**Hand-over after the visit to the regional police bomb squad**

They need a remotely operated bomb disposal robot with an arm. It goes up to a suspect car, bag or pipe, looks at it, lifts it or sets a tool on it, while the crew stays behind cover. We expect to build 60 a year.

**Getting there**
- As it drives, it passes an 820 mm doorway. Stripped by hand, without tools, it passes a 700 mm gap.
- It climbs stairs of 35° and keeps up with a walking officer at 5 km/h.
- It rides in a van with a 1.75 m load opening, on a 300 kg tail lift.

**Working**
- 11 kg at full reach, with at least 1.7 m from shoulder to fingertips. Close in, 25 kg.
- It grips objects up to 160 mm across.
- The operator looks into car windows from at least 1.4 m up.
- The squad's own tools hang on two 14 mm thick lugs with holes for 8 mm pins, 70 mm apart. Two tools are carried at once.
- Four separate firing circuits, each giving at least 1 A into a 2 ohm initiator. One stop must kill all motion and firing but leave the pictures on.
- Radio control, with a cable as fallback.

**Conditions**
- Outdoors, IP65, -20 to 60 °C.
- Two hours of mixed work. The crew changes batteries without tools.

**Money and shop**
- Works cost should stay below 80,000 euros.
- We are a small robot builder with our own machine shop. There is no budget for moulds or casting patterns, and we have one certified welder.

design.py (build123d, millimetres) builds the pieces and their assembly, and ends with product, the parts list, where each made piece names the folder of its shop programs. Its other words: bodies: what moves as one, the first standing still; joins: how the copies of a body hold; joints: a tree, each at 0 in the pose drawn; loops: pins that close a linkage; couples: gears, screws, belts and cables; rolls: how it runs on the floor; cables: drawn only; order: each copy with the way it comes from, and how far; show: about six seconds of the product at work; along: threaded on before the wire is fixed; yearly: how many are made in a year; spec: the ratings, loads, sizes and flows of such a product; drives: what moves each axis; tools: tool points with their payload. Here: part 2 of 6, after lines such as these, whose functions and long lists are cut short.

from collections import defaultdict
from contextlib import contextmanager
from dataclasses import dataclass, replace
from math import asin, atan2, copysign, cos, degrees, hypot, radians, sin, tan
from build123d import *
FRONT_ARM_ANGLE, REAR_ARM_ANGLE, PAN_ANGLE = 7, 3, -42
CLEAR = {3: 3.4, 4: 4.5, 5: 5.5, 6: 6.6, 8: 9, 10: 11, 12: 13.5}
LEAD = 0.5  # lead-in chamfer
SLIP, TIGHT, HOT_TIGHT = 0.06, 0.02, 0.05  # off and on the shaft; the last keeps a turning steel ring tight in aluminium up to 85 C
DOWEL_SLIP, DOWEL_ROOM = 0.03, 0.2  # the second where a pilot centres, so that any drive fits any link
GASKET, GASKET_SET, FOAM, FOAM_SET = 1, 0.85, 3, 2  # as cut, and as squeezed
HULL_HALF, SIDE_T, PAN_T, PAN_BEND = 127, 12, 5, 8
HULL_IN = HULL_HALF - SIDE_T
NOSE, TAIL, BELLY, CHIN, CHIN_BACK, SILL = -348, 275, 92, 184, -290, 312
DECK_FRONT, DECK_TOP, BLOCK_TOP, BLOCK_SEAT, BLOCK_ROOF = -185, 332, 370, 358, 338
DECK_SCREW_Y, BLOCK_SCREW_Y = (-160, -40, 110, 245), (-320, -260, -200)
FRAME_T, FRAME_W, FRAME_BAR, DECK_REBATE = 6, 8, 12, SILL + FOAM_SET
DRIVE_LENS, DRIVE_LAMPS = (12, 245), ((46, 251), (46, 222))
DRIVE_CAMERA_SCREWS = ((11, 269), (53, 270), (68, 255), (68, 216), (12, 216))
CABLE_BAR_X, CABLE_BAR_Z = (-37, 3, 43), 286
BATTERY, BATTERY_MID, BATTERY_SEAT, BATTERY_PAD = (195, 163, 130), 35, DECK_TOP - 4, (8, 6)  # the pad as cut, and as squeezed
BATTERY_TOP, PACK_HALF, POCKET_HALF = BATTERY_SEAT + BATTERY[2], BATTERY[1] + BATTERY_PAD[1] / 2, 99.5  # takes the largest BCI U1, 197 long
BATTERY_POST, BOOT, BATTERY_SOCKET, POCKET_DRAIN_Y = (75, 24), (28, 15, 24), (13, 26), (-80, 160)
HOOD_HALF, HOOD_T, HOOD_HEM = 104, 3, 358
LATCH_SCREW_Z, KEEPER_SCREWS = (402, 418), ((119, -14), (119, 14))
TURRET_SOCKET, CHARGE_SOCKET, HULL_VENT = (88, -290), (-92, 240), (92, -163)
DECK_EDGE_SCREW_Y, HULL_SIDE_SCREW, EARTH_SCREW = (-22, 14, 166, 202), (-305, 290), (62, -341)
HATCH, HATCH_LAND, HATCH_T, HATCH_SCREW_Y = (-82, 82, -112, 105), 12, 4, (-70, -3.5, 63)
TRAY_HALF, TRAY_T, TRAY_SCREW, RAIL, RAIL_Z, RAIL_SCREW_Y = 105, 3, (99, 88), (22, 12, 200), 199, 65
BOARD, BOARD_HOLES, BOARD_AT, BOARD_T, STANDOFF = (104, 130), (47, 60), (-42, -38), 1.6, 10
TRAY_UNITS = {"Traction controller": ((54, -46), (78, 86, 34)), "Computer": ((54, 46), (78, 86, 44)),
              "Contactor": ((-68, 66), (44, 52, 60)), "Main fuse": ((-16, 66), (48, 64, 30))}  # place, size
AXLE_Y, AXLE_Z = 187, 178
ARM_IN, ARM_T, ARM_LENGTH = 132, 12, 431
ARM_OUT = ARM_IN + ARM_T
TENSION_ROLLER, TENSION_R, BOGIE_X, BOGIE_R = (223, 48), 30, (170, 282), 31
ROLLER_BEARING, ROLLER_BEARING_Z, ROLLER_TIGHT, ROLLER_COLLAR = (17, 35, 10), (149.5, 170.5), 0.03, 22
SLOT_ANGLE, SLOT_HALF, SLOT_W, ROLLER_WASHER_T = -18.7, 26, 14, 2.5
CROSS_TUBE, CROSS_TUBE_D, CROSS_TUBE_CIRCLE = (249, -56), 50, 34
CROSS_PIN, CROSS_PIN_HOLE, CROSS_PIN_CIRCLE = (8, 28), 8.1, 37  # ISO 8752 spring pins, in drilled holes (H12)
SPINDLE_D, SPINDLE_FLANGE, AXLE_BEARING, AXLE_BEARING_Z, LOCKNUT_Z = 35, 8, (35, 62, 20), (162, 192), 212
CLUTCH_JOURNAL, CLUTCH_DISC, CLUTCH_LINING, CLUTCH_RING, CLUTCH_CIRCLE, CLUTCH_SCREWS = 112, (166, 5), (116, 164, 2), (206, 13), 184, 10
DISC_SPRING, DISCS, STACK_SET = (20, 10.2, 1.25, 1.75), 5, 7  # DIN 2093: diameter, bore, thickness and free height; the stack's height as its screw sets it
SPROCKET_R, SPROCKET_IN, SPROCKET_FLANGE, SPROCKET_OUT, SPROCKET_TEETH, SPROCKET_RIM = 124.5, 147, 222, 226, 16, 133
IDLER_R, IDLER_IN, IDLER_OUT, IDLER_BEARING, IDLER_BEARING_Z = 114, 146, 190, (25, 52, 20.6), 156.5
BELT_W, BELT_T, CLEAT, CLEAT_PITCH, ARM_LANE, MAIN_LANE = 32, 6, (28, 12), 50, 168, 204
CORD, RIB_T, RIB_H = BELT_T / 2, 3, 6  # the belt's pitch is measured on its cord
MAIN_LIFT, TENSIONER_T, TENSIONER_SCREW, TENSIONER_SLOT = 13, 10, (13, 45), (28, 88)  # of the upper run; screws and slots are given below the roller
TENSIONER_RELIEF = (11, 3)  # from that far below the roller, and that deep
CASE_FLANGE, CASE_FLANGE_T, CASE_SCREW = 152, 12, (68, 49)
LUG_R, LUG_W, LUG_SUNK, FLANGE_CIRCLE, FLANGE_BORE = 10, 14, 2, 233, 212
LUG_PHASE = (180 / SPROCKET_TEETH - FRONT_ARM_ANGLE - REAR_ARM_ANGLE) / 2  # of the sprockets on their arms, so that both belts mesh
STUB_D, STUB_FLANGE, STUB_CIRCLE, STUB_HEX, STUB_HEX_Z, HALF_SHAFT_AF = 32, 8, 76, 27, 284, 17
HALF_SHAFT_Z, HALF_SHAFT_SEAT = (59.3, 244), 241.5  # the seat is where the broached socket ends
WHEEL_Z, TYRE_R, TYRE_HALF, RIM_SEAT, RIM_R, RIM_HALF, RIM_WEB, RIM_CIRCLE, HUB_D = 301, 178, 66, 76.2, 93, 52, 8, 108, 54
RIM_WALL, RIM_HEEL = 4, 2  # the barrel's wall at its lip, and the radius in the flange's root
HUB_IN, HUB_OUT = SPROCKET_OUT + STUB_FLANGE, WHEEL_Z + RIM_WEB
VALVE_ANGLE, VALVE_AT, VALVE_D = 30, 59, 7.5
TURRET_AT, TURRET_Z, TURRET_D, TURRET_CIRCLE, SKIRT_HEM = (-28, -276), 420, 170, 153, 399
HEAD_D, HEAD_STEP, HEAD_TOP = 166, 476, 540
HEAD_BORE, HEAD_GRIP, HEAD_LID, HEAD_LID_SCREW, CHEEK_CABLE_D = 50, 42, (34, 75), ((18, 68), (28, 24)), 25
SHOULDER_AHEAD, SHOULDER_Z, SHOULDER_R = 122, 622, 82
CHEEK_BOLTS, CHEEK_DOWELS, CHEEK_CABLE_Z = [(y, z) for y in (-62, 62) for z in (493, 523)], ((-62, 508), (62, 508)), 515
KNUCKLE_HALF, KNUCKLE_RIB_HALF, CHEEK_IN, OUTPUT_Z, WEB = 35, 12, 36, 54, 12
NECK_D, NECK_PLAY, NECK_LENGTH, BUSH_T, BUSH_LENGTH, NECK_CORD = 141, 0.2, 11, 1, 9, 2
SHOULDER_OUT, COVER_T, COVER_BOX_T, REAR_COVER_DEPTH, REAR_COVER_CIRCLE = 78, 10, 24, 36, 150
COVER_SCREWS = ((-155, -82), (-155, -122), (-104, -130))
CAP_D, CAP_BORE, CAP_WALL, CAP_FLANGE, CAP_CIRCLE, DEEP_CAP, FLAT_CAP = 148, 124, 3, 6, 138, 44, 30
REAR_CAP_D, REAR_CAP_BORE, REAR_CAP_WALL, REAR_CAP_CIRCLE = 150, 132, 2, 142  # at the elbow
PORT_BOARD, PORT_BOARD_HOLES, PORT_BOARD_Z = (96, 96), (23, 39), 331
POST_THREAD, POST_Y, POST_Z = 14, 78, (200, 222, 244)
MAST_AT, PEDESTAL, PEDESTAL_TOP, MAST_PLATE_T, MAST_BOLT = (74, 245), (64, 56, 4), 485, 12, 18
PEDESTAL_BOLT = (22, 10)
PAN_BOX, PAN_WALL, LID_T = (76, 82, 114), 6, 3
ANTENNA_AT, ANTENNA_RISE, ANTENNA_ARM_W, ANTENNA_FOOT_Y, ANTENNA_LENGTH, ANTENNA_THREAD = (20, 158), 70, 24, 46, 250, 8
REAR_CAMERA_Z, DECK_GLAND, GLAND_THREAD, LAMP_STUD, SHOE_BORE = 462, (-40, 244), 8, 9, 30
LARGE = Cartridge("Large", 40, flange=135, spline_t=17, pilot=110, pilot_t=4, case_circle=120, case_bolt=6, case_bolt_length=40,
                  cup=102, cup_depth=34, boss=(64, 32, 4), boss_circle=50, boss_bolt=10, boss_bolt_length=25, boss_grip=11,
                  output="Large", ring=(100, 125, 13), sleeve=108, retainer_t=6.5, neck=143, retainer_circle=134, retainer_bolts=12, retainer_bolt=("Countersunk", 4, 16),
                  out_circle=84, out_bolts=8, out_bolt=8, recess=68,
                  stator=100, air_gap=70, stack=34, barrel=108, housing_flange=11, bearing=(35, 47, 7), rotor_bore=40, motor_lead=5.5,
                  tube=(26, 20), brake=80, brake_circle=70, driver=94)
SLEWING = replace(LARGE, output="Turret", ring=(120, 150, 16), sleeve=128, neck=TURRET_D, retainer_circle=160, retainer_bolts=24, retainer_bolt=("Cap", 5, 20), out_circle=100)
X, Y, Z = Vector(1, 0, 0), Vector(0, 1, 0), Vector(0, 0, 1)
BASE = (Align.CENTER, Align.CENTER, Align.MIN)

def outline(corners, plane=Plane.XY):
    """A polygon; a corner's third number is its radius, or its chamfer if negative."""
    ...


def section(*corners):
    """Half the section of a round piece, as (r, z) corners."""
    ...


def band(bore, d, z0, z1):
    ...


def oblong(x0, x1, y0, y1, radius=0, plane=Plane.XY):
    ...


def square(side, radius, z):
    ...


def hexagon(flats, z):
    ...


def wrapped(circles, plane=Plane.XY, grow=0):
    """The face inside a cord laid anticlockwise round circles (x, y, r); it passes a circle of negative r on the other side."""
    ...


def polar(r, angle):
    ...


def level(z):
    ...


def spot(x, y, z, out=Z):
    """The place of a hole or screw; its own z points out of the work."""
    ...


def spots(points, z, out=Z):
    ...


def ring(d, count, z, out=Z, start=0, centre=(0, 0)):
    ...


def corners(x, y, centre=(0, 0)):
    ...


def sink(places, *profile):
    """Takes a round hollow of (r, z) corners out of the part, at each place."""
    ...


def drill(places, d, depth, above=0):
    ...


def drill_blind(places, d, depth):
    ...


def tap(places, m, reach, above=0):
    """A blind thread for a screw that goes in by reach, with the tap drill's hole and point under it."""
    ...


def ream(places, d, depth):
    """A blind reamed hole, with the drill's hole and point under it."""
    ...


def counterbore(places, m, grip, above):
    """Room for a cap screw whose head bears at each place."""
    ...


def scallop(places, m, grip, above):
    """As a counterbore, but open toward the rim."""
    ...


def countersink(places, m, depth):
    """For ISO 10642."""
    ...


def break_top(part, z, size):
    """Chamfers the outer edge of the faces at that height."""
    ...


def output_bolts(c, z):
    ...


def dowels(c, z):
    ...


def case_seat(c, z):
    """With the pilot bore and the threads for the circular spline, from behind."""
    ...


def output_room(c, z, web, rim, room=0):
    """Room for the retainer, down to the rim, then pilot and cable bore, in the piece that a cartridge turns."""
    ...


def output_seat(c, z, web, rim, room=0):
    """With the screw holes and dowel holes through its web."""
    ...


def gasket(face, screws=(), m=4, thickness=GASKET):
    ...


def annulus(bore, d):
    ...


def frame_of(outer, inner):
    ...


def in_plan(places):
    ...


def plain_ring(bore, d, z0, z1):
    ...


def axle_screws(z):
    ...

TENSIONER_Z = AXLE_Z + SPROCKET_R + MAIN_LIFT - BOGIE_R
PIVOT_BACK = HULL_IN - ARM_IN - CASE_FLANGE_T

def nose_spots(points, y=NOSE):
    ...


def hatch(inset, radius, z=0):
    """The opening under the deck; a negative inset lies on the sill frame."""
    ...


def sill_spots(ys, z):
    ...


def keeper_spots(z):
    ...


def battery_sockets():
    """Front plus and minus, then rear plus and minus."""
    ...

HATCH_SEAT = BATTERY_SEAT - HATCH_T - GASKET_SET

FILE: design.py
def service_opening(grow, z=0):
    x0, x1, y0, y1 = HATCH
    return oblong(x0 - grow, x1 + grow, y0 - grow, y1 + grow, 10.5, level(z))


def hatch_screws():
    x0, x1, y0, y1 = (edge + copysign(HATCH_LAND / 2, edge) for edge in HATCH)
    return [(x, y) for x in (x0, x1) for y in HATCH_SCREW_Y] + [(x, y) for x in (-62, 0, 62) for y in (y0, y1)]


def make_service_hatch():
    """Lies flush in the battery pocket's floor, over the fuses and the plugs of the tray"""
    with BuildPart() as p:
        extrude(service_opening(HATCH_LAND - 0.3), HATCH_T)
        countersink(spots(hatch_screws(), HATCH_T), 4, HATCH_T)
    return p.part


def make_hatch_gasket():
    return gasket(frame_of(service_opening(HATCH_LAND - 0.3), service_opening(0)), hatch_screws())


def make_battery_pad():
    """Presses both batteries against the pocket's ends"""
    return gasket(oblong(-75, 75, -50, 50, 5), thickness=BATTERY_PAD[0])


def deck_edge_screws():
    """They close threads for accessories."""
    return [spot(side * HULL_HALF, y, (SILL + DECK_TOP) / 2, X * side) for side in (-1, 1) for y in DECK_EDGE_SCREW_Y]


def make_deck():
    with BuildPart() as p:
        extrude(oblong(-HULL_HALF, HULL_HALF, DECK_FRONT, TAIL, 3, level(SILL)), DECK_TOP - SILL)
        extrude(oblong(-POCKET_HALF, POCKET_HALF, BATTERY_MID - PACK_HALF, BATTERY_MID + PACK_HALF, 10.5, level(DECK_TOP)), BATTERY_SEAT - DECK_TOP, mode=Mode.SUBTRACT)
        for y in POCKET_DRAIN_Y:
            extrude(oblong(0, HULL_HALF, y - 5.5, y + 5.5, 0, level(DECK_TOP)), BATTERY_SEAT - DECK_TOP, mode=Mode.SUBTRACT)
        break_top(p, DECK_TOP, 1)
        extrude(hatch(-FRAME_W, 12, SILL), FOAM_SET, mode=Mode.SUBTRACT)
        extrude(service_opening(HATCH_LAND, BATTERY_SEAT), HATCH_SEAT - BATTERY_SEAT, mode=Mode.SUBTRACT)
        extrude(service_opening(0, SILL), DECK_TOP - SILL, mode=Mode.SUBTRACT)
        drill(spots(hatch_screws(), HATCH_SEAT), 4, HATCH_SEAT - SILL)
        drill(sill_spots(DECK_SCREW_Y, DECK_TOP), CLEAR[6], DECK_TOP - SILL)
        drill(spots([*battery_sockets(), CHARGE_SOCKET], DECK_TOP), 16, DECK_TOP - SILL)
        drill(spots([MAST_AT, DECK_GLAND], DECK_TOP), 20, DECK_TOP - SILL)
        drill(spots(corners(*PEDESTAL_BOLT, MAST_AT), DECK_TOP), CLEAR[8], DECK_TOP - SILL)
        drill(spots([HULL_VENT], DECK_TOP), 12, DECK_TOP - SILL)
        tap(deck_edge_screws(), 4, 6)
        tap(keeper_spots(DECK_TOP), 4, 8)
    return p.part


def turret_bolts(z, centre=(0, 0)):
    """They go in from below; none at the front, where the base overhangs the block."""
    return spots([tuple(c + v for c, v in zip(centre, polar(TURRET_CIRCLE / 2, a))) for a in range(-45, 226, 30)], z, -Z)


def make_turret_block():
    with BuildPart() as p:
        extrude(oblong(-HULL_HALF, HULL_HALF, NOSE, DECK_FRONT - 0.5, 3, level(SILL)), BLOCK_TOP - SILL)
        extrude(oblong(-113, 113, NOSE + 10, DECK_FRONT - 10, 12, level(SILL)), BLOCK_ROOF - SILL, mode=Mode.SUBTRACT)
        drill(spots([TURRET_AT], BLOCK_TOP), TURRET_D + 0.2, BLOCK_TOP - BLOCK_SEAT)
        drill(spots([TURRET_AT], BLOCK_SEAT), LARGE.flange + 1, BLOCK_SEAT - SILL)
        drill(turret_bolts(BLOCK_ROOF, TURRET_AT), CLEAR[6], BLOCK_SEAT - BLOCK_ROOF)
        drill(sill_spots(BLOCK_SCREW_Y, BLOCK_TOP), CLEAR[6], BLOCK_TOP - SILL)
        drill(spots([TURRET_SOCKET], BLOCK_TOP), 16, BLOCK_TOP - BLOCK_ROOF)
        tap(spots([EARTH_SCREW], BLOCK_TOP), 6, 16)
    return p.part


def latch_spots(x):
    return [spot(side * x, BATTERY_MID, z, X * side) for side in (-1, 1) for z in LATCH_SCREW_Z]


def make_battery_hood():
    inner, top = HOOD_HALF - HOOD_T, BATTERY_TOP + HOOD_T
    with BuildPart() as p:
        extrude(outline([(-HOOD_HALF, HOOD_HEM), (-inner, HOOD_HEM), (-inner, BATTERY_TOP, HOOD_T), (inner, BATTERY_TOP, HOOD_T), (inner, HOOD_HEM),
                         (HOOD_HALF, HOOD_HEM), (HOOD_HALF, top, 2 * HOOD_T), (-HOOD_HALF, top, 2 * HOOD_T)], Plane.XZ.offset(-BATTERY_MID)), PACK_HALF, both=True)
        drill(latch_spots(HOOD_HALF), 3, HOOD_T)
    return p.part


def unit_screws(size):
    return [(0, y) for y in (8 - size[1] / 2, size[1] / 2 - 8)]


def tray_unit_screws():
    return [(at[0] + x, at[1] + y) for at, size in TRAY_UNITS.values() for x, y in unit_screws(size)]


def make_tray():
    """Carries the electrics"""
    with BuildPart() as p:
        extrude(square(2 * TRAY_HALF, 6, 0), -TRAY_T)
        drill(spots(corners(*TRAY_SCREW), 0), CLEAR[5], TRAY_T)
        drill(spots(tray_unit_screws(), 0), CLEAR[4], TRAY_T)
        drill(spots(corners(*BOARD_HOLES, BOARD_AT), 0), CLEAR[3], TRAY_T)
    return p.part


def make_tray_rail():
    """Screwed to a hull side, above the traction motor"""
    width, height, length = RAIL
    with BuildPart() as p:
        extrude(oblong(HULL_IN - width, HULL_IN, RAIL_Z - height / 2, RAIL_Z + height / 2, 0, Plane.XZ), length / 2, both=True)
        tap([spot(HULL_IN, y, RAIL_Z, X) for y in (-RAIL_SCREW_Y, RAIL_SCREW_Y)], 5, 13)
        drill([spot(TRAY_SCREW[0], side * TRAY_SCREW[1], RAIL_Z + height / 2) for side in (-1, 1)], 5, height)
    return p.part


def bare_board(size, holes):
    with BuildPart() as p:
        extrude(oblong(-size[0] / 2, size[0] / 2, -size[1] / 2, size[1] / 2, 3), BOARD_T)
        drill(spots(corners(*holes), BOARD_T), 3.2, BOARD_T)
    return p.part


def make_power_board():
    return bare_board(BOARD, BOARD_HOLES)


def make_port_board():
    return bare_board(PORT_BOARD, PORT_BOARD_HOLES)


def make_cable_bar():
    """Holds the front camera's lead against the hull's nose"""
    left, right, gap = CABLE_BAR_X[0] - 8, CABLE_BAR_X[-1] + 8, sum(CABLE_BAR_X[1:]) / 2
    with BuildPart() as p:
        extrude(oblong(left, right, -6, 6, 3), 7)
        extrude(oblong(gap - 3, gap + 3, -6, 6), 4, mode=Mode.SUBTRACT)
        drill(spots([(x, 0) for x in CABLE_BAR_X], 7), 5, 7)
    return p.part


def battery_terminals():
    return [spot(side * BATTERY_POST[0], BATTERY[1] / 2, BATTERY_POST[1], Y) for side in (1, -1)]


def make_battery():
    """BCI size U1, lying on its side, with two M6 insert terminals in its top, which faces outward."""
    with BuildPart() as p:
        Box(*BATTERY, align=BASE)
        fillet(p.edges().filter_by(Axis.Z), 10.5)
        drill(battery_terminals(), 6, 10)
        with Locations(*[(0, y, z) for y in (-BATTERY[1] / 2, BATTERY[1] / 2) for z in range(44, 120, 12)]):
            Box(BATTERY[0] - 30, 2, 3, mode=Mode.SUBTRACT)
    return p.part


def make_terminal_boot():
    """A lug with its captive screw, inside a rubber boot"""
    with BuildPart() as p:
        extrude(oblong(-BOOT[0] / 2, BOOT[0] / 2, -BOOT[2] / 2, BOOT[2] / 2, 5), BOOT[1])
        revolve(section((0, -8), (3, -8, -LEAD), (3, 0), (0, 0)), Axis.Z)
    return p.part


PLUG_TAIL, PLUG_LEAD_Z = 20, BATTERY_SEAT + BATTERY_POST[1] - DECK_TOP


def make_battery_socket():
    """Touch-proof, and keyed to its own plug"""
    return panel_part(16, 14, 12, (11, 0), (11, 4), (6, 4), (6, 12), (6.5, 12), (6, 15), (6, 18, -1), (0, 18))


def make_battery_plug():
    """It latches over the socket's barb, and its lead leaves sideways"""
    with BuildPart() as p:
        revolve(band(0, 20, 4, PLUG_LEAD_Z + 10), Axis.Z)
        with Locations(spot(0, 0, PLUG_LEAD_Z, X)):
            Cylinder(7, PLUG_TAIL, align=BASE)
        sink([spot(0, 0, 0)], (6.6, 18.2), (6.6, 11.95), (6.05, 11.95), (6.05, 4))
    return p.part


def make_latch():
    with BuildPart() as p:
        extrude(oblong(-9, 9, 385, 425, 3, Plane.YZ.offset(HOOD_HALF)), 3)
        for y in (-9, 6):
            extrude(outline([(HOOD_HALF + 2, 386), (HOOD_HALF + 14, 386), (HOOD_HALF + 14, 415), (HOOD_HALF + 7, 425), (HOOD_HALF + 2, 425)], Plane.XZ.offset(-y - 3)), 3)
        extrude(oblong(HOOD_HALF + 8, HOOD_HALF + 14, -6, 6, 0, level(350)), 44)
        drill([spot(HOOD_HALF + 3, 0, z, X) for z in LATCH_SCREW_Z], CLEAR[3], 3)
    return p.part


def make_latch_keeper():
    with BuildPart() as p:
        extrude(oblong(HOOD_HALF + 4, HULL_HALF - 2, -20, 20, 3, level(DECK_TOP)), 4)
        extrude(oblong(HOOD_HALF + 6, HOOD_HALF + 16, -6, 6, 2, level(DECK_TOP)), 350 - DECK_TOP)
        drill(spots(KEEPER_SCREWS, DECK_TOP + 4), CLEAR[4], 4)
    return p.part


def make_tray_unit(name):
    """A cased unit with two threads in its foot, and its terminals on top."""
    size = TRAY_UNITS[name][1]
    with BuildPart() as p:
        Box(size[0], size[1], size[2] - 8, align=BASE)
        fillet(p.edges().filter_by(Axis.Z), 4)
        with Locations(*[(0, y, size[2] - 8) for y in (-size[1] / 4, size[1] / 4)]):
            Box(size[0] - 12, 12, 8, align=BASE)
        drill(spots(unit_screws(size), 0, -Z), 4, 9)
    return p.part


def make_standoff():
    with BuildPart() as p:
        extrude(hexagon(5.5, 0), STANDOFF)
        drill([spot(0, 0, STANDOFF)], 3, STANDOFF)
    return p.part


DRIVE_CAMERA_FACE = (-4, 76, 208, 277, 5)


def make_drive_camera_gasket():
    """Drawn flat: x across the robot, y up"""
    with BuildPart() as p:
        add(gasket(oblong(*DRIVE_CAMERA_FACE), DRIVE_CAMERA_SCREWS, 5))
        drill(spots([DRIVE_LENS], GASKET), 24.5, GASKET)
        drill(spots(DRIVE_LAMPS, GASKET), 14.5, GASKET)
    return p.part


def make_drive_camera():
    with BuildPart() as p:
        extrude(oblong(*DRIVE_CAMERA_FACE, Plane.XZ.offset(-NOSE - PAN_T)), -24)
        for (x, z), d in zip((DRIVE_LENS, *DRIVE_LAMPS), (24, 14, 14)):
            with Locations(spot(x, NOSE + PAN_T, z, -Y)):
                Cylinder(d / 2, PAN_T, align=BASE)
        drill(nose_spots(DRIVE_CAMERA_SCREWS, NOSE + PAN_T), 5, 9)
    return p.part


def panel_part(m, thread, tail, *head):
    """A switch, socket or aerial that screws into its panel; head is its (r, z) outline above the panel."""
    with BuildPart() as p:
        revolve(section((0, -thread - tail), (0.38 * m, -thread - tail), (0.38 * m, -thread), (m / 2, -thread), (m / 2, 0), *head), Axis.Z)
    return p.part


def make_stop_button():
    return panel_part(16, 10, 28, (12, 0), (12, 8), (8, 8), (8, 14), (18, 14), (18, 22, 4), (0, 24))


def make_key_switch():
    return panel_part(16, 10, 20, (11, 0), (11, 5, -1), (6, 5), (6, 8), (0, 8))


def make_round_socket():
    return panel_part(16, 5, 8, (15, 0), (15, 4, -1), (11, 4), (11, 10), (13, 10), (13, 22, -1.5), (5, 22), (5, 27, 1.5), (0, 27))


def make_bullet_camera():
    return panel_part(12, 12, 6, (11, 0), (11, 22, -1), (7, 22), (7, 20), (0, 20))


def make_binding_post():
    return panel_part(6, POST_THREAD, 14, (5, 0), (5, 3), (3, 3), (3, 6), (5.5, 6), (5.5, 30, 1.5), (0, 30))


def make_whip():
    return panel_part(12, 12, 4, (17, 0), (17, 6), (14, 20), (7, 20), (7, 92), (4, 108), (4, 168), (2.5, 176), (2, 318), (0, 318))


def make_video_antenna():
    top = ANTENNA_LENGTH
    return panel_part(12, 12, 4, (10, 0), (10, 34), (12, 38), (12, top - 22), (8, top - 16), (8, top, 1), (3, top), (3, top - ANTENNA_THREAD - 2), (0, top - ANTENNA_THREAD - 2))


def make_antenna_stub():
    with BuildPart() as p:
        revolve(section((0, -ANTENNA_THREAD), (3, -ANTENNA_THREAD, -LEAD), (3, 0), (6.5, 0), (6, 112, 4), (0, 112)), Axis.Z)
    return p.part


def gland(m, across, height, ways):
    """Its rubber insert closes on the cables; ways are their (x, y, diameter)."""
    with BuildPart() as p:
        revolve(section((0, -GLAND_THREAD), (m / 2, -GLAND_THREAD), (m / 2, 0), (across / 2 - 0.5, 0), (across / 2 - 0.5, height, 3), (0, height)), Axis.Z)
        extrude(hexagon(across, 0), 3.5)
        for x, y, d in ways:
            drill([spot(x, y, height)], d, height + GLAND_THREAD)
    return p.part


def make_gland():
    return gland(12, 15, 18, [(0, 0, 4.5)])


def make_vent():
    return panel_part(12, GLAND_THREAD, 1, (8.5, 0), (8.5, 5), (7, 5), (7, 11, 2), (0, 11))


def make_mast_gland():
    return gland(20, 24, 24, [(0, 0, 2)] + [(*polar(3.5, 90 * k), 3.5) for k in range(4)])


def make_radio_socket():
    return panel_part(12, 12, 4, (13, 0), (13, 10), (11, 10), (11, 14), (13, 14), (13, 30, -2), (0, 30))


# ---- Running gear

def bogie_centres():
    """Both rollers bear on the lower run of the belt."""
    lean = asin((SPROCKET_R - IDLER_R) / ARM_LENGTH)
    return [(x, (BOGIE_R + 0.1 - SPROCKET_R + x * sin(lean)) / cos(lean)) for x in BOGIE_X]


def track_arm(hand):
    """The driven arm turns in its clutch on a bush; the trailing one is screwed to its hub."""
    (x1, y1), (x2, y2) = bogie_centres()
    root, bore = CLUTCH_RING[0] / 2 + 1, CLUTCH_JOURNAL / 2 + BUSH_T if hand > 0 else LARGE.recess / 2
    flat = level(ARM_IN) if hand > 0 else Plane((0, 0, ARM_IN), X, -Z)
    mirrored = lambda points: [(x, hand * y) for x, y in points]
    with BuildPart() as p:
        extrude(wrapped([(0, 0, 72), (x1, y1, 18), (x2, y2, 22), (ARM_LENGTH, 0, 38), (*TENSION_ROLLER, 22)], flat), ARM_T, dir=Z)
        if hand > 0:
            revolve(band(0, 2 * root, ARM_IN, ARM_OUT), Axis.Z)  # behind the sprocket
            fillet([e for e in p.edges().filter_by(Axis.Z) if abs(hypot(e.center().X, e.center().Y) - root) < 0.01 and abs(e.center().Y) > 1], 20)
        sink([Pos(0, 0, ARM_IN)], (bore + LEAD, ARM_T), (bore, ARM_T - LEAD), (bore, 0))
        extrude(wrapped([(178, 44, 4.5), (243, 22, 4.5)], flat), ARM_T, dir=Z, mode=Mode.SUBTRACT)
        extrude(wrapped([(TENSION_ROLLER[0] + x, TENSION_ROLLER[1] + y, SLOT_W / 2) for x, y in (polar(s * SLOT_HALF, SLOT_ANGLE) for s in (-1, 1))], flat), ARM_T, dir=Z, mode=Mode.SUBTRACT)
        if hand > 0:
            drill(clutch_screws(ARM_OUT), 10, ARM_T)
        else:
            drill(output_bolts(LARGE, ARM_OUT), CLEAR[8], ARM_T)
        drill(spots(mirrored(bogie_centres()), ARM_OUT), 10, ARM_T)
        drill([spot(ARM_LENGTH, 0, ARM_OUT)], 12, ARM_T)
        countersink(cross_tube_screws(hand), 8, ARM_T)
        drill(cross_tube_pins(hand), CROSS_PIN_HOLE, ARM_T)
    return p.part


def cross_tube_screws(hand):
    return ring(CROSS_TUBE_CIRCLE, 4, ARM_OUT, start=45, centre=(CROSS_TUBE[0], hand * CROSS_TUBE[1]))


def cross_tube_pins(hand):
    """They carry the trailing arm's torque; the screws only clamp."""
    return ring(CROSS_PIN_CIRCLE, 4, ARM_OUT, centre=(CROSS_TUBE[0], hand * CROSS_TUBE[1]))


def make_driven_track_arm():
    return track_arm(1)


def make_trailing_track_arm():
    return track_arm(-1)


SPINDLE_RIM = LARGE.out_circle / 2 + 9
LINING_Z = (ARM_OUT, ARM_OUT + CLUTCH_LINING[2] + CLUTCH_DISC[1])
CLUTCH_TOP = LINING_Z[1] + CLUTCH_LINING[2] + CLUTCH_RING[1]


def clutch_screws(z):
    return ring(CLUTCH_CIRCLE, CLUTCH_SCREWS, z)


def make_clutch_hub():
    """Screwed and dowelled to the gear's hub, under the spindle; its disc slips between the linings"""
    bore, journal, rim, room, disc = LARGE.recess / 2, (CLUTCH_JOURNAL - NECK_PLAY) / 2, CLUTCH_DISC[0] / 2, SPINDLE_RIM + 0.5, ARM_OUT + CLUTCH_LINING[2]
    with BuildPart() as p:
        revolve(section((bore, ARM_IN), (journal, ARM_IN, -LEAD), (journal, disc), (rim, disc, -LEAD), (rim, LINING_Z[1], -LEAD), (room, LINING_Z[1], -LEAD),
                        (room, ARM_OUT), (bore, ARM_OUT, -LEAD)), Axis.Z)
        drill(output_bolts(LARGE, ARM_OUT), CLEAR[8], ARM_T)
        drill(dowels(LARGE, ARM_OUT), LARGE.dowel[0] + DOWEL_ROOM, ARM_T)
    return p.part


def make_clutch_ring():
    """The disc springs press it on the outer lining. Its skirt covers the disc, and stays 1 mm off the arm for wear"""
    bore, skirt, rim, face = CLUTCH_LINING[0] / 2, CLUTCH_DISC[0] / 2 + 0.5, CLUTCH_RING[0] / 2, CLUTCH_TOP - CLUTCH_RING[1]
    with BuildPart() as p:
        revolve(section((bore, face), (skirt, face), (skirt, ARM_OUT + 1, -LEAD), (rim, ARM_OUT + 1, -LEAD), (rim, CLUTCH_TOP, -LEAD), (bore, CLUTCH_TOP, -LEAD)), Axis.Z)
        drill(clutch_screws(CLUTCH_TOP), 10.5, CLUTCH_TOP - ARM_OUT)
    return p.part


def make_clutch_lining():
    return plain_ring(*CLUTCH_LINING[:2], 0, CLUTCH_LINING[2])


def make_disc_springs():
    """A stack in series, as it is set"""
    (d, bore, t, _), high = DISC_SPRING, STACK_SET / DISCS
    with BuildPart() as p:
        for k in range(DISCS):
            rim, way = (k + k % 2) * high, 1 - 2 * (k % 2)
            revolve(section(*[(r, rim + way * z) for r, z in ((d / 2 - 0.5, 0), (d / 2, 0), (d / 2, t), (bore / 2 + 0.5, high), (bore / 2, high), (bore / 2, high - t))]), Axis.Z)
    return p.part


def make_tension_nut():
    """Slides in the arm's slot with the tension roller, to tighten the belt."""
    with BuildPart() as p:
        extrude(oblong(-16, 16, -12, 12, 3, level(ARM_IN)), -3.5)
        extrude(wrapped([(x, 0, SLOT_W / 2 - 0.1) for x in (-6, 6)], level(ARM_IN)), ARM_T - 0.5)
        drill([spot(0, 0, ARM_OUT)], 10, ARM_T + 3.5)
    return p.part


def tensioner_screws(z):
    return spots([(side * TENSIONER_SCREW[0], -TENSIONER_SCREW[1]) for side in (-1, 1)], z)


def make_track_tensioner():
    """Slides up the hull side on its slots, so that its roller lifts the main track's upper run. Its relieved back passes over the deck's edge screws"""
    (x, _), (high, low), face = TENSIONER_SCREW, TENSIONER_SLOT, ARM_OUT + MAIN_LANE - ARM_LANE
    with BuildPart() as p:
        extrude(oblong(-25, 25, -low - 14, 22, 6, level(HULL_HALF)), TENSIONER_T)
        revolve(band(0, 34, HULL_HALF, face), Axis.Z)
        extrude(oblong(-25, 25, -TENSIONER_RELIEF[0], 22, 0, level(HULL_HALF)), TENSIONER_RELIEF[1], mode=Mode.SUBTRACT)
        for side in (-1, 1):
            extrude(wrapped([(side * x, -y, CLEAR[8] / 2) for y in (high, low)], level(HULL_HALF)), TENSIONER_T, mode=Mode.SUBTRACT)
        tap([spot(0, 0, face)], 10, 12)
    return p.part


def make_cross_tube():
    with BuildPart() as p:
        revolve(section((8, -ARM_IN), (CROSS_TUBE_D / 2, -ARM_IN, -LEAD), (CROSS_TUBE_D / 2, ARM_IN, -LEAD), (8, ARM_IN)), Axis.Z)
        tap(ring(CROSS_TUBE_CIRCLE, 4, ARM_IN, start=45) + ring(CROSS_TUBE_CIRCLE, 4, -ARM_IN, -Z, 45), 8, 13)
        drill_blind(ring(CROSS_PIN_CIRCLE, 4, ARM_IN) + ring(CROSS_PIN_CIRCLE, 4, -ARM_IN, -Z), CROSS_PIN_HOLE, CROSS_PIN[1] - ARM_T + 2)
    return p.part


def make_spindle():
    """The end is threaded M35 x 1.5 for a KM7 locknut"""
    spigot, seat, flange = (LARGE.recess - SLIP) / 2, SPINDLE_D / 2, ARM_OUT + SPINDLE_FLANGE
    with BuildPart() as p:
        revolve(section((spigot - 6, ARM_IN - 3), (spigot, ARM_IN - 3, -LEAD), (spigot, ARM_OUT), (SPINDLE_RIM, ARM_OUT, -LEAD), (SPINDLE_RIM, flange, -LEAD),
                        (22, flange, 2), (22, AXLE_BEARING_Z[0]), (seat, AXLE_BEARING_Z[0]), (seat, LOCKNUT_Z - 2), (seat - 1.3, LOCKNUT_Z - 2),
                        (seat - 1.3, LOCKNUT_Z + 1), (seat, LOCKNUT_Z + 1), (seat, LOCKNUT_Z + 10, -1.2), (12, LOCKNUT_Z + 10), (12, ARM_OUT - 4), (spigot - 6, ARM_OUT - 4)), Axis.Z)
        drill(output_bolts(LARGE, flange), CLEAR[8], SPINDLE_FLANGE)
    return p.part


def make_sprocket():
    """Carries the arm track on its inner half and the main track on its outer half, between its own flange, a rib and the screwed flange."""
    race, (first, second), rim, hub, web = (AXLE_BEARING[1] - HOT_TIGHT) / 2, AXLE_BEARING_Z, 108, 47, 216
    near, far = ((ARM_LANE + MAIN_LANE + side * RIB_T) / 2 for side in (-1, 1))
    lane = ARM_LANE - BELT_W / 2 - 0.5
    flange = [(SPROCKET_RIM, SPROCKET_IN, -1), (SPROCKET_RIM, lane), (SPROCKET_R, lane)]
    rib = [(SPROCKET_R, near), (SPROCKET_R + RIB_H, near), (SPROCKET_R + RIB_H, far), (SPROCKET_R, far)]
    with BuildPart() as p:
        revolve(section((rim, SPROCKET_IN), *flange, *rib, (SPROCKET_R, SPROCKET_FLANGE), (FLANGE_BORE / 2 - 0.3, SPROCKET_FLANGE),
                        (FLANGE_BORE / 2 - 0.3, SPROCKET_OUT, -LEAD), (race, SPROCKET_OUT, -LEAD), (race, second), (race - 3, second), (race - 3, first + AXLE_BEARING[2]),
                        (race, first + AXLE_BEARING[2]), (race, first, -LEAD), (hub, first), (hub, web), (rim, web)), Axis.Z)
        drill(ring(2 * (SPROCKET_R + LUG_SUNK), SPROCKET_TEETH, SPROCKET_FLANGE), 2 * LUG_R + 2, SPROCKET_FLANGE - lane)
        drill(ring(160, 6, SPROCKET_OUT, start=30), 44, SPROCKET_OUT - web)
        tap(ring(STUB_CIRCLE, 6, SPROCKET_OUT), 6, 12)
        tap(flange_screws(SPROCKET_FLANGE), 5, 8)
    return p.part


def flange_screws(z):
    return ring(FLANGE_CIRCLE, SPROCKET_TEETH // 2, z, start=180 / SPROCKET_TEETH)


def make_sprocket_flange():
    """With the wheel and this ring off, the belts slide off the sprocket."""
    with BuildPart() as p:
        revolve(band(FLANGE_BORE, 2 * SPROCKET_RIM, SPROCKET_FLANGE, SPROCKET_OUT), Axis.Z)
        drill(flange_screws(SPROCKET_OUT), CLEAR[5], SPROCKET_OUT - SPROCKET_FLANGE)
    return p.part


def make_bearing_spacer():
    return plain_ring(SPINDLE_D + 0.2, 42, AXLE_BEARING_Z[0] + AXLE_BEARING[2], AXLE_BEARING_Z[1])


def lug_groove(r):
    """Corners of the groove in a wheel of that radius, in which the belt's lugs run."""
    floor, half = r - LUG_R + LUG_SUNK - 0.5, LUG_W / 2 + 1
    return [(r, ARM_LANE - half), (floor, ARM_LANE - half), (floor, ARM_LANE + half), (r, ARM_LANE + half)]


def make_stub_axle():
    journal, pilot, foot, tip = (STUB_D - SLIP) / 2, (AXLE_BEARING[1] - HOT_TIGHT - 2 * SLIP) / 2, SPROCKET_OUT - 3, HUB_OUT - 2
    with BuildPart() as p:
        revolve(section((0, foot), (pilot, foot, -LEAD), (pilot, SPROCKET_OUT), (46, SPROCKET_OUT, -LEAD), (46, HUB_IN, -LEAD), (journal, HUB_IN),
                        (journal, tip, -1), (0, tip)), Axis.Z)
        with BuildSketch(level(STUB_HEX_Z - 1)):
            Circle(STUB_D)
            add(hexagon(STUB_HEX - 0.1, 0), mode=Mode.SUBTRACT)
        extrude(amount=tip - STUB_HEX_Z + 1, mode=Mode.SUBTRACT)
        drill([spot(0, 0, foot, -Z)], HALF_SHAFT_AF + 0.5, HALF_SHAFT_Z[1] - foot + 5)
        extrude(hexagon(HALF_SHAFT_AF + 0.1, foot), HALF_SHAFT_SEAT - foot, mode=Mode.SUBTRACT)
        drill(ring(STUB_CIRCLE, 6, HUB_IN), CLEAR[6], STUB_FLANGE)
        tap([spot(0, 0, tip)], 10, 16)
    return p.part


def hex_bar(flats, z0, z1):
    """Its ends are turned to a cone, so that they find their sockets."""
    corner, tip = 0.6 * flats, 0.35 * flats
    with BuildPart() as p:
        extrude(hexagon(flats, z0), z1 - z0)
        revolve(section((0, z0), (corner, z0, tip - corner), (corner, z1, tip - corner), (0, z1)), Axis.Z, mode=Mode.INTERSECT)
    return p.part


def make_half_shaft():
    return hex_bar(HALF_SHAFT_AF, *HALF_SHAFT_Z)


def make_idler():
    race, flange, dish, windows = (IDLER_BEARING[1] - HOT_TIGHT) / 2, IDLER_R + 5.5, 3, 8
    lane = (ARM_LANE - BELT_W / 2 - 0.5, ARM_LANE + BELT_W / 2 + 0.5)
    with BuildPart() as p:
        revolve(section((race - 3, IDLER_IN + dish), (IDLER_R - 4, IDLER_IN + dish), (IDLER_R - 1, IDLER_IN), (flange, IDLER_IN, 2), (flange, lane[0]), (IDLER_R, lane[0]),
                        *lug_groove(IDLER_R), (IDLER_R, lane[1]), (flange, lane[1]), (flange, IDLER_OUT, 2), (IDLER_R - 1, IDLER_OUT), (IDLER_R - 4, IDLER_OUT - dish),
                        (race, IDLER_OUT - dish, -LEAD), (race, IDLER_BEARING_Z), (race - 3, IDLER_BEARING_Z)), Axis.Z)
        with BuildSketch(level(IDLER_IN)):
            with PolarLocations(0, windows, 20):
                add(outline([(68, 0, 5.5), (80, -16, 5.5), (100, -17, 5.5), (100, 17, 5.5), (80, 16, 5.5)]))
        extrude(amount=IDLER_OUT - IDLER_IN, mode=Mode.SUBTRACT)
    return p.part


IDLER_PIN_TOP, IDLER_WASHER_T = IDLER_BEARING_Z + IDLER_BEARING[2], 5


def make_idler_pin():
    seat, bore = (IDLER_BEARING[0] - 0.01) / 2, CLEAR[12] / 2
    with BuildPart() as p:
        revolve(section((bore, ARM_OUT), (16.5, ARM_OUT, -LEAD), (16.5, IDLER_BEARING_Z, -LEAD), (seat, IDLER_BEARING_Z), (seat, IDLER_PIN_TOP - 0.6, -LEAD), (bore, IDLER_PIN_TOP - 0.6)), Axis.Z)
    return p.part

def make_idler_cap():
    """Its thin skirt makes a light press; two screwdrivers lever it out by the groove under its rim."""
    spigot, skirt, seat, top = (IDLER_BEARING[1] - HOT_TIGHT + 0.08) / 2, IDLER_BEARING[1] / 2 - 1.3, IDLER_OUT - 3, IDLER_OUT + 10
    with BuildPart() as p:
        revolve(section((skirt, IDLER_PIN_TOP + 0.3), (spigot, IDLER_PIN_TOP + 0.3, -LEAD), (spigot, seat), (30, seat), (30, seat + 2.5), (35, seat + 2.5), (35, top, 3),
                        (0, top), (0, top - 3), (skirt, top - 3)), Axis.Z)
    return p.part


ROLLER_FACE, ROLLER_MOUTH, BEAD_Z, BEAD, TAB_T, TAB_GAP = ARM_LANE + BELT_W / 2 + 7, 18, (-8, -6), 0.3, 1, 18.5
ROLLER_RIB, ROLLER_TOP = (ROLLER_BEARING_Z[0] + ROLLER_BEARING[2], ROLLER_BEARING_Z[1]), ROLLER_BEARING_Z[1] + ROLLER_BEARING[2]


def roller(r, flange, tread=(), mouth=()):
    """A sealed ball bearing is pressed in from each side, against the rib in its bore."""
    near, far, race, (first, second) = ARM_LANE - BELT_W / 2 - 1, ARM_LANE + BELT_W / 2 + 1, (ROLLER_BEARING[1] - ROLLER_TIGHT) / 2, ROLLER_RIB
    with BuildPart() as p:
        revolve(section((race, near - 4, -LEAD), (flange, near - 4, -1), (flange, near), (r, near), *tread, (r, far), (flange, far), (flange, ROLLER_FACE, 2),
                        (ROLLER_MOUTH, ROLLER_FACE, -LEAD), *mouth, (ROLLER_MOUTH, ROLLER_TOP + 1), (race, ROLLER_TOP), (race, second), (race - 2, second), (race - 2, first), (race, first)), Axis.Z)
    return p.part


def make_tension_roller():
    """Runs on the belt's cleats; the groove in its mouth takes the cap's bead."""
    low, high = (ROLLER_FACE + z for z in BEAD_Z)
    return roller(TENSION_R, 50, mouth=[(ROLLER_MOUTH, high), (ROLLER_MOUTH + 0.6, high), (ROLLER_MOUTH + 0.6, low), (ROLLER_MOUTH, low)])


def make_bogie_roller():
    return roller(BOGIE_R, 37, lug_groove(BOGIE_R))


def make_roller_sleeve():
    """It ends short, so that the screw clamps both inner rings and their spacer against its collar"""
    journal, collar, foot, top, bore = (ROLLER_BEARING[0] - 0.01) / 2, ROLLER_COLLAR / 2, ARM_OUT + ROLLER_WASHER_T, ROLLER_TOP - 0.6, 5.25
    with BuildPart() as p:
        revolve(section((bore, foot), (collar, foot, -0.3), (collar, ROLLER_BEARING_Z[0]), (journal, ROLLER_BEARING_Z[0]), (journal, top, -LEAD), (bore, top)), Axis.Z)
    return p.part


def make_roller_spacer():
    return plain_ring(ROLLER_BEARING[0] + 0.2, ROLLER_COLLAR, *ROLLER_RIB)


def make_roller_cap():
    """Four springy tabs, whose bead has a ramp on each side; a thumbnail gets under its chamfered rim."""
    seat, skirt, (low, high), bead = ROLLER_FACE, ROLLER_MOUTH - 0.05, BEAD_Z, ROLLER_MOUTH + BEAD
    with BuildPart() as p:
        revolve(section((skirt - TAB_T, seat + low), (skirt - 0.2, seat + low), (bead, seat + high - 0.5), (skirt, seat + high),
                        (skirt, seat), (22, seat, -1.5), (22, seat + 5, 1), (0, seat + 5), (0, seat), (skirt - TAB_T, seat)), Axis.Z)
        with BuildSketch(level(seat)):
            Rectangle(TAB_GAP, 3 * ROLLER_MOUTH)
            Rectangle(3 * ROLLER_MOUTH, TAB_GAP)
        extrude(amount=low, mode=Mode.SUBTRACT)
    return p.part


def cleated_belt(wheels, first_lug):
    """Corded rubber, with cleats outside and a row of drive lugs inside."""
    cord, back = (wrapped(wheels, grow=grow).outer_wire() for grow in (CORD, BELT_T))
    count, start = round(cord.length / CLEAT_PITCH), cord.param_at_point(first_lug)
    cleat = outline([(-CLEAT[0] / 2, -3), (CLEAT[0] / 2, -3), (CLEAT[0] / 2 - 2, CLEAT[1]), (2 - CLEAT[0] / 2, CLEAT[1])])
    with BuildPart() as p:
        with BuildSketch():
            add(Face(back))
            with Locations(*[Plane(back @ (k / count), -(back % (k / count)), Z) for k in range(count)]):
                add(cleat)
            add(wrapped(wheels), mode=Mode.SUBTRACT)
        extrude(amount=BELT_W / 2, both=True)
        along = [(start + k / count) % 1 for k in range(count)]
        with BuildSketch():
            with Locations(*[cord @ u + (cord % u).cross(Z) * (LUG_SUNK - CORD) for u in along]):
                Circle(LUG_R)
            add(wrapped(wheels, grow=LUG_SUNK), mode=Mode.INTERSECT)
        extrude(amount=LUG_W / 2, both=True)
    return p.part


def make_main_track():
    """Its 31 pitches go round both sprockets with 1 mm to spare; the tensioner takes that up, and 1% of stretch."""
    wheels = [(-AXLE_Y, 0, SPROCKET_R), (AXLE_Y, 0, SPROCKET_R), (0, TENSIONER_Z - AXLE_Z, BOGIE_R + 0.1)]
    return cleated_belt(wheels, Vector(AXLE_Y, 0) + polar(SPROCKET_R + CORD, REAR_ARM_ANGLE + LUG_PHASE))


def make_arm_track():
    return cleated_belt([(0, 0, SPROCKET_R), (ARM_LENGTH, 0, IDLER_R), (*TENSION_ROLLER, -TENSION_R - BELT_T - CLEAT[1] - 0.2)], polar(SPROCKET_R + CORD, 180 + LUG_PHASE))


def rim_lip(side):
    """Bead seat (152.4) and flange for a 6 inch tyre."""
    return [(RIM_SEAT, WHEEL_Z), (RIM_SEAT, WHEEL_Z + side * RIM_HALF, RIM_HEEL), (RIM_R, WHEEL_Z + side * RIM_HALF, -1), (RIM_R, WHEEL_Z + side * (RIM_HALF + 5), 2),
            (RIM_SEAT - RIM_WALL, WHEEL_Z + side * (RIM_HALF + 5), 4), (RIM_SEAT - 7, WHEEL_Z + side * RIM_WEB, 5)]


def make_outer_rim():
    pilot = (STUB_HEX + 0.5) / 2
    with BuildPart() as p:
        revolve(section(*rim_lip(1), (pilot, HUB_OUT), (pilot, STUB_HEX_Z), (STUB_D / 2, STUB_HEX_Z), (STUB_D / 2, HUB_IN, -1),
                        ((HUB_D - SLIP) / 2, HUB_IN, -1), ((HUB_D - SLIP) / 2, WHEEL_Z)), Axis.Z)
        extrude(hexagon(STUB_HEX, STUB_HEX_Z), HUB_OUT - STUB_HEX_Z, mode=Mode.SUBTRACT)
        drill(ring(RIM_CIRCLE, 6, HUB_OUT), 6, RIM_WEB)
    return p.part


def make_inner_rim():
    with BuildPart() as p:
        revolve(section(*rim_lip(-1), (HUB_D / 2, WHEEL_Z - RIM_WEB), (HUB_D / 2, WHEEL_Z, -LEAD)), Axis.Z)
        drill(ring(RIM_CIRCLE, 6, WHEEL_Z), CLEAR[6], RIM_WEB)
        extrude(wrapped([(*polar(r, VALVE_ANGLE), VALVE_D / 2 + 1) for r in (VALVE_AT, RIM_SEAT + 3)], level(WHEEL_Z)), -RIM_WEB - 0.5, mode=Mode.SUBTRACT)
    return p.part


def make_tyre_valve():
    """The inner tube's bent stem, with its cap"""
    z, r = WHEEL_Z - RIM_WEB / 2 - 0.25, VALVE_D / 2
    with BuildPart() as p:
        with Locations(spot(VALVE_AT, 0, z, X)):
            Cylinder(r - 0.25, RIM_SEAT + 0.3 - VALVE_AT, align=BASE)
        with Locations(spot(VALVE_AT, 0, z + r, -Z)):
            Cylinder(r, 40, align=BASE)
    return p.part


WASHER_T = 12


def make_wheel_washer():
    with BuildPart() as p:
        revolve(section((CLEAR[10] / 2, 0), (26, 0, -LEAD), (26, 6), (17, WASHER_T), (CLEAR[10] / 2, WASHER_T)), Axis.Z)
    return p.part


def make_wheel_lever():
    with BuildPart() as p:
        revolve(section((0, -30), (5, -30, -1), (5, 0), (11, 0), (11, 24, 3), (0, 24)), Axis.Z)
        extrude(outline([(0, 12), (58, 20, 3), (58, 32, 3), (0, 23)], Plane.XZ), 9, both=True)
    return p.part


def make_tyre():
    """Snow tread: staggered bow-tie lugs, and blocks over the shoulders."""
    crown, pitches, wall, bead = TYRE_R - 9, 24, 8, RIM_SEAT - 0.4  # the rubber under the bead wires is squeezed
    side = [(bead, RIM_HALF, RIM_HEEL), (RIM_R + 1, RIM_HALF), (RIM_R + 12, TYRE_HALF - 2, 12), (crown - 24, TYRE_HALF + 1, 30), (crown - 4, TYRE_HALF - 14, 16), (crown, 18)]
    inside = [(bead, RIM_HALF - 12), (RIM_R + 4, RIM_HALF - 10), (RIM_R + 18, TYRE_HALF - 10), (crown - 28, TYRE_HALF - 9), (crown - wall - 4, TYRE_HALF - 22)]
    flip = lambda points: [(q[0], -q[1], *q[2:]) for q in reversed(points)]
    lug = outline([(-9, -14), (9, -14), (4, 0), (9, 14), (-9, 14), (-4, 0)], Plane.YZ)
    with BuildPart() as p:
        revolve(section(*side, *flip(side), *flip(inside)[::-1], *inside[::-1]), Axis.Z)
        revolve(band(2 * RIM_SEAT + 0.2, 2 * RIM_SEAT + 4, -RIM_HALF + 8, RIM_HALF - 8), Axis.Z)  # the tube, where it lies on the rim
        block = Solid.extrude(lug.face(), X * -12)
        shoulder = Solid.extrude(outline([(crown - 26, 56), (crown - 4, 40), (TYRE_R - 3, 42), (TYRE_R - 8, 59), (crown - 14, TYRE_HALF), (crown - 26, TYRE_HALF)], Plane.XZ.offset(-9)).face(), Y * -18)
        add([Rot(0, 0, 360 * k / pitches) * piece for k in range(pitches) for piece in (
            Pos(TYRE_R - 0.1) * block, *[Rot(0, 0, 180 / pitches) * Pos(TYRE_R - 1.5, 0, s * 25) * Rot(0, -s * 4, 0) * block for s in (-1, 1)], shoulder, Rot(180, 0, 0) * shoulder)])
    return p.part


GEARBOX_BACK, GEARBOX_SIDE, GEARMOTOR_HUB, GEARMOTOR_SOCKET = -106, 124, 38, -73  # behind the output face
TRACTION_D, TRACTION_AT, TRACTION_END = 100, (28, -74), -287  # below the axle, behind the output face, and along the hull


def make_gearmotor_case():
    """A hypoid gearbox on a square flange; motor, brake and encoder lie lengthwise in the hull's belly."""
    hub, pilot, flange = GEARMOTOR_HUB / 2 + 0.03, (LARGE.pilot - SLIP) / 2, PIVOT_BACK - CASE_FLANGE_T
    with BuildPart() as p:
        extrude(square(CASE_FLANGE, 10, PIVOT_BACK), -CASE_FLANGE_T)
        extrude(square(GEARBOX_SIDE, 30, flange), GEARBOX_BACK - flange)
        revolve(section((0, PIVOT_BACK), (pilot, PIVOT_BACK), (pilot, PIVOT_BACK + 2.5, -LEAD), (0, PIVOT_BACK + 2.5)), Axis.Z)
        with Locations(spot(0, *TRACTION_AT, -X)):
            Cylinder(30, GEARBOX_SIDE / 2 + 20, align=BASE)
        with Locations(spot(TRACTION_END, *TRACTION_AT, X)):
            Cylinder(TRACTION_D / 2, -TRACTION_END - CASE_FLANGE / 2 - 1, align=BASE)
        drill([spot(0, 0, PIVOT_BACK + 2.5)], 2 * hub, PIVOT_BACK + 2.5 - GEARMOTOR_SOCKET + 5.03)
        revolve(band(0, GEARMOTOR_HUB + 10.06, GEARMOTOR_SOCKET - 5.03, GEARMOTOR_SOCKET + 0.03), Axis.Z, mode=Mode.SUBTRACT)
        drill(axle_screws(PIVOT_BACK), 8, CASE_FLANGE_T)
    return p.part


def make_gearmotor_output():
    with BuildPart() as p:
        revolve(band(0, GEARMOTOR_HUB + 10, GEARMOTOR_SOCKET - 5, GEARMOTOR_SOCKET), Axis.Z)
        revolve(band(0, GEARMOTOR_HUB, GEARMOTOR_SOCKET - 5, PIVOT_BACK + 2.5), Axis.Z)
        extrude(hexagon(HALF_SHAFT_AF + 0.1, GEARMOTOR_SOCKET), PIVOT_BACK + 2.5 - GEARMOTOR_SOCKET, mode=Mode.SUBTRACT)
    return p.part


def make_locknut():
    with BuildPart() as p:
        revolve(section((SPINDLE_D / 2, 0), (22, 0), (26, 2.5), (26, 8), (SPINDLE_D / 2, 8)), Axis.Z)
        with PolarLocations(26, 4):
            Box(4, 5, 16, mode=Mode.SUBTRACT)
    return p.part


# ---- Turret and shoulder

def make_turret_base():
    """Its z = 0 is the turret drive's output face; the circular spline is screwed to its foot."""
    c = SLEWING
    with BuildPart() as p:
        revolve(section((0, c.face), (TURRET_D / 2, c.face, -LEAD), (TURRET_D / 2, c.seat, -LEAD), (0, c.seat)), Axis.Z)
        case_seat(c, 0)
        tap(turret_bolts(c.seat), 6, 15)
    return p.part


def make_turret_head():
    """Its skirt hangs over the bearing and its seal. The bore leaves a land all round for the lid's gasket; lid and cheeks cover the screws."""
    top, step, hem, skirt = HEAD_TOP - TURRET_Z, HEAD_STEP - TURRET_Z, SKIRT_HEM - TURRET_Z, 89
    with BuildPart() as p:
        revolve(section((0, hem), (skirt, hem, -1), (skirt, hem + 26), (HEAD_D / 2, hem + 31), (HEAD_D / 2, top, 6), (HEAD_BORE / 2, top), (HEAD_BORE / 2, WEB), (0, WEB)), Axis.Z)
        for side in (-1, 1):
            extrude(oblong(side * CHEEK_IN, side * skirt, -skirt, skirt, 0, level(step)), top - step, mode=Mode.SUBTRACT)
            tap([spot(side * CHEEK_IN, y, z - TURRET_Z, X * side) for y, z in CHEEK_BOLTS], 10, 15)
            ream([spot(side * CHEEK_IN, y, z - TURRET_Z, X * side) for y, z in CHEEK_DOWELS], LARGE.dowel[0] + TIGHT, LARGE.dowel[1] / 2 + 1)
        extrude(oblong(-skirt, 2 - HEAD_D / 2, -skirt, skirt, 0, level(hem + 27)), 22, mode=Mode.SUBTRACT)
        output_room(SLEWING, 0, WEB, hem, TURRET_D + 1)
        revolve(band(2 * SLEWING.retainer_circle - TURRET_D - 1, TURRET_D + 1, SLEWING.room, SLEWING.retainer_top + 6), Axis.Z, mode=Mode.SUBTRACT)  # clears the retainer's screws
        counterbore(output_bolts(SLEWING, HEAD_GRIP), SLEWING.out_bolt, HEAD_GRIP, top - HEAD_GRIP)
        drill_blind(ring(SLEWING.out_circle, 2, 0, -Z), SLEWING.dowel[0] + DOWEL_ROOM, SLEWING.dowel[1] / 2 + 1)
        drill([spot(-CHEEK_IN, 0, CHEEK_CABLE_Z - TURRET_Z, -X)], CHEEK_CABLE_D, CHEEK_IN)
        tap(spots(HEAD_LID_SCREWS, top), 4, 7)
    return p.part


HEAD_LID_SCREWS = [at for x, y in HEAD_LID_SCREW for at in corners(x, y)]


def head_lid():
    x, y = HEAD_LID
    return oblong(-x, x, -y, y, 20)


def make_turret_lid():
    """Rain runs off beside it, fore and aft"""
    with BuildPart() as p:
        extrude(head_lid(), LID_T)
        drill(spots(HEAD_LID_SCREWS, LID_T), CLEAR[4], LID_T)
    return p.part


def make_turret_gasket():
    return gasket(frame_of(head_lid(), annulus(1, HEAD_BORE)), HEAD_LID_SCREWS)


# Cheeks and knuckles lie on the joint's axis: x forward, y up, z toward the robot's right.
CHEEK_FOOT = HEAD_STEP - SHOULDER_Z
SHOULDER_CHEEK = [(0, 0, SHOULDER_R), (-112, -28, -32), (-190, -82, 8), (-192, CHEEK_FOOT + 6, 6), (6, CHEEK_FOOT + 10, 10), (58, -105, -36)]
CHEEK_CABLE = (-SHOULDER_AHEAD, CHEEK_CABLE_Z - SHOULDER_Z)
CHEEK_WAY_ANGLE, CHEEK_POCKET, CHEEK_POCKET_Z = degrees(atan2(CHEEK_CABLE[1], CHEEK_CABLE[0])), (62, 122), OUTPUT_Z + WEB - 2.5
CHEEK_GRIP, NECK_SEAL_R = 20, (NECK_D - NECK_PLAY) / 2 + 0.4 * NECK_CORD


def cheek_bolts(side):
    return spots([(-y - SHOULDER_AHEAD, z - SHOULDER_Z) for y, z in CHEEK_BOLTS], side * (CHEEK_IN + CHEEK_GRIP), Z * side)


def cheek_dowels(side):
    """They keep the idle cheek's bush and output bearing in line."""
    return spots([(-y - SHOULDER_AHEAD, z - SHOULDER_Z) for y, z in CHEEK_DOWELS], side * CHEEK_IN, -Z * side)


def dowel_holes(places):
    ream(places, LARGE.dowel[0] + DOWEL_SLIP, LARGE.dowel[1] / 2 + 1)


def cap_screws(z):
    return ring(CAP_CIRCLE, 6, z, start=5)


def bush_seat(bore, out):
    """In the idle cheek: the O-ring's step, the bush's seat, and the way through for the motor and its cable."""
    step, seat, floor = NECK_SEAL_R + 0.4 * NECK_CORD, NECK_D / 2 + BUSH_T, -CHEEK_IN - NECK_LENGTH
    sink([spot(0, 0, 0)], (step + 0.3, -CHEEK_IN), (step, -CHEEK_IN - 0.3), (step, floor + BUSH_LENGTH), (seat, floor + BUSH_LENGTH), (seat, floor), (bore / 2, floor), (bore / 2, -out))


def make_bush(bore):
    """Wrapped from strip, split, and 0.09 over its seat, which closes its bore to size"""
    return plain_ring(bore + 0.09, bore + 2 * BUSH_T + 0.09, 0, BUSH_LENGTH)


def make_neck_seal():
    """As it sits, stretched onto the neck"""
    with BuildPart() as p:
        Torus(NECK_SEAL_R, NECK_CORD / 2)
    return p.part


def make_shoulder_drive_cheek():
    with BuildPart() as p:
        extrude(wrapped(SHOULDER_CHEEK, level(CHEEK_IN)), SHOULDER_OUT - CHEEK_IN)
        break_top(p, SHOULDER_OUT, 1)
        with BuildSketch(level(OUTPUT_Z + WEB)) as way:  # for the cable
            Circle(56)
            add(wrapped([(0, 0, 14), (*CHEEK_CABLE, 14)]))
            fillet([v for v in way.vertices() if abs(hypot(v.X, v.Y) - 56) < 0.01 and v.X < 0], 8)
        extrude(amount=SHOULDER_OUT, mode=Mode.SUBTRACT)
        extrude(Rot(0, 0, CHEEK_WAY_ANGLE) * oblong(*CHEEK_POCKET, -16, 16, 7.5, level(CHEEK_POCKET_Z)), SHOULDER_OUT, mode=Mode.SUBTRACT)  # for two connectors
        output_seat(LARGE, OUTPUT_Z, WEB, CHEEK_IN)
        drill(spots([CHEEK_CABLE], OUTPUT_Z + WEB), CHEEK_CABLE_D, OUTPUT_Z + WEB - CHEEK_IN)
        dowel_holes(cheek_dowels(1))
        counterbore(cheek_bolts(1), 10, CHEEK_GRIP, 30)
        tap(cap_screws(SHOULDER_OUT) + spots(COVER_SCREWS, SHOULDER_OUT), 4, 8.5)
    return p.part


def make_shoulder_idle_cheek():
    with BuildPart() as p:
        extrude(wrapped(SHOULDER_CHEEK, level(-SHOULDER_OUT)), SHOULDER_OUT - CHEEK_IN)
        break_top(p, -SHOULDER_OUT, 1)
        bush_seat(LARGE.flange + 1, SHOULDER_OUT)
        counterbore(cheek_bolts(-1), 10, CHEEK_GRIP, 30)
        dowel_holes(cheek_dowels(-1))
        tap(ring(REAR_COVER_CIRCLE, 6, -SHOULDER_OUT, -Z), 4, 8)
    return p.part


def make_cheek_cover():
    """Closes the cable way, with a raised junction box."""
    pad = [(-170, -76, 8), (-170, -141, 8), (-30, -141, 8), (-18, -92, 8), (-84, -70, 12)]
    with BuildPart() as p:
        extrude(wrapped(SHOULDER_CHEEK, grow=-2), COVER_T)
        extrude(outline(pad), 17)
        extrude(oblong(-166, -94, -138, -75, 6), COVER_BOX_T)
        break_top(p, COVER_BOX_T, 2)
        extrude(oblong(-147, -101, -122, -82, 11), COVER_BOX_T - 4, mode=Mode.SUBTRACT)
        drill([spot(0, 0, COVER_T)], 116, COVER_T)
        drill(cap_screws(COVER_T) + spots(COVER_SCREWS, COVER_BOX_T), CLEAR[4], COVER_BOX_T)
    return p.part


def make_cheek_gasket():
    return gasket(frame_of(wrapped(SHOULDER_CHEEK, grow=-2), annulus(1, 116)), in_plan(cap_screws(0)) + list(COVER_SCREWS))


def joint_cap(depth, edge, screws, m, d=CAP_D, bore=CAP_BORE, wall=CAP_WALL):
    body, room = bore / 2 + wall, bore / 2
    with BuildPart() as p:
        revolve(section((room, 0), (d / 2, 0), (d / 2, CAP_FLANGE, -1), (body, CAP_FLANGE), (body, depth - 3, edge), (0, depth),
                        (0, depth - 5), (room, depth - 5, edge - 2)), Axis.Z)
        drill(screws(CAP_FLANGE), CLEAR[m], CAP_FLANGE)
    return p.part


def make_deep_cap():
    return joint_cap(DEEP_CAP, 14, cap_screws, 4)


def make_flat_cap():
    return joint_cap(FLAT_CAP, 9, cap_screws, 4)


def rear_cap_screws(z, out=Z):
    return ring(REAR_CAP_CIRCLE, 8, z, out)


def make_elbow_rear_cap():
    """Wide enough to turn clear of the cable guard"""
    return joint_cap(DEEP_CAP, 14, rear_cap_screws, 3, REAR_CAP_D, REAR_CAP_BORE, REAR_CAP_WALL)


def make_elbow_gasket():
    return gasket(annulus(REAR_CAP_BORE, REAR_CAP_D), in_plan(rear_cap_screws(0)), 3)


def make_cap_gasket():
    return gasket(annulus(126, CAP_D), in_plan(cap_screws(0)))


def make_rear_cover_gasket():
    return gasket(annulus(LARGE.flange + 1, 2 * SHOULDER_R - 3), in_plan(ring(REAR_COVER_CIRCLE, 6, 0)))


def make_shoulder_rear_cover():
    room = LARGE.flange / 2 + 0.5
    with BuildPart() as p:
        revolve(section((room, 0), (SHOULDER_R - 1, 0, -LEAD), (SHOULDER_R - 1, REAR_COVER_DEPTH, 24), (0, REAR_COVER_DEPTH), (0, REAR_COVER_DEPTH - 4), (room, REAR_COVER_DEPTH - 4, 16)), Axis.Z)
        scallop(ring(REAR_COVER_CIRCLE, 6, 12), 4, 12, REAR_COVER_DEPTH)
    return p.part


def tube_end_place(face, offset):
    return Plane((face, -offset, 0), Z, X).location


KNUCKLE_CABLE_Z, KNUCKLE_CABLE_D, ELBOW_NOTCH, TUBE_END_WINDOW = -22, 22, -64, (31, 36)
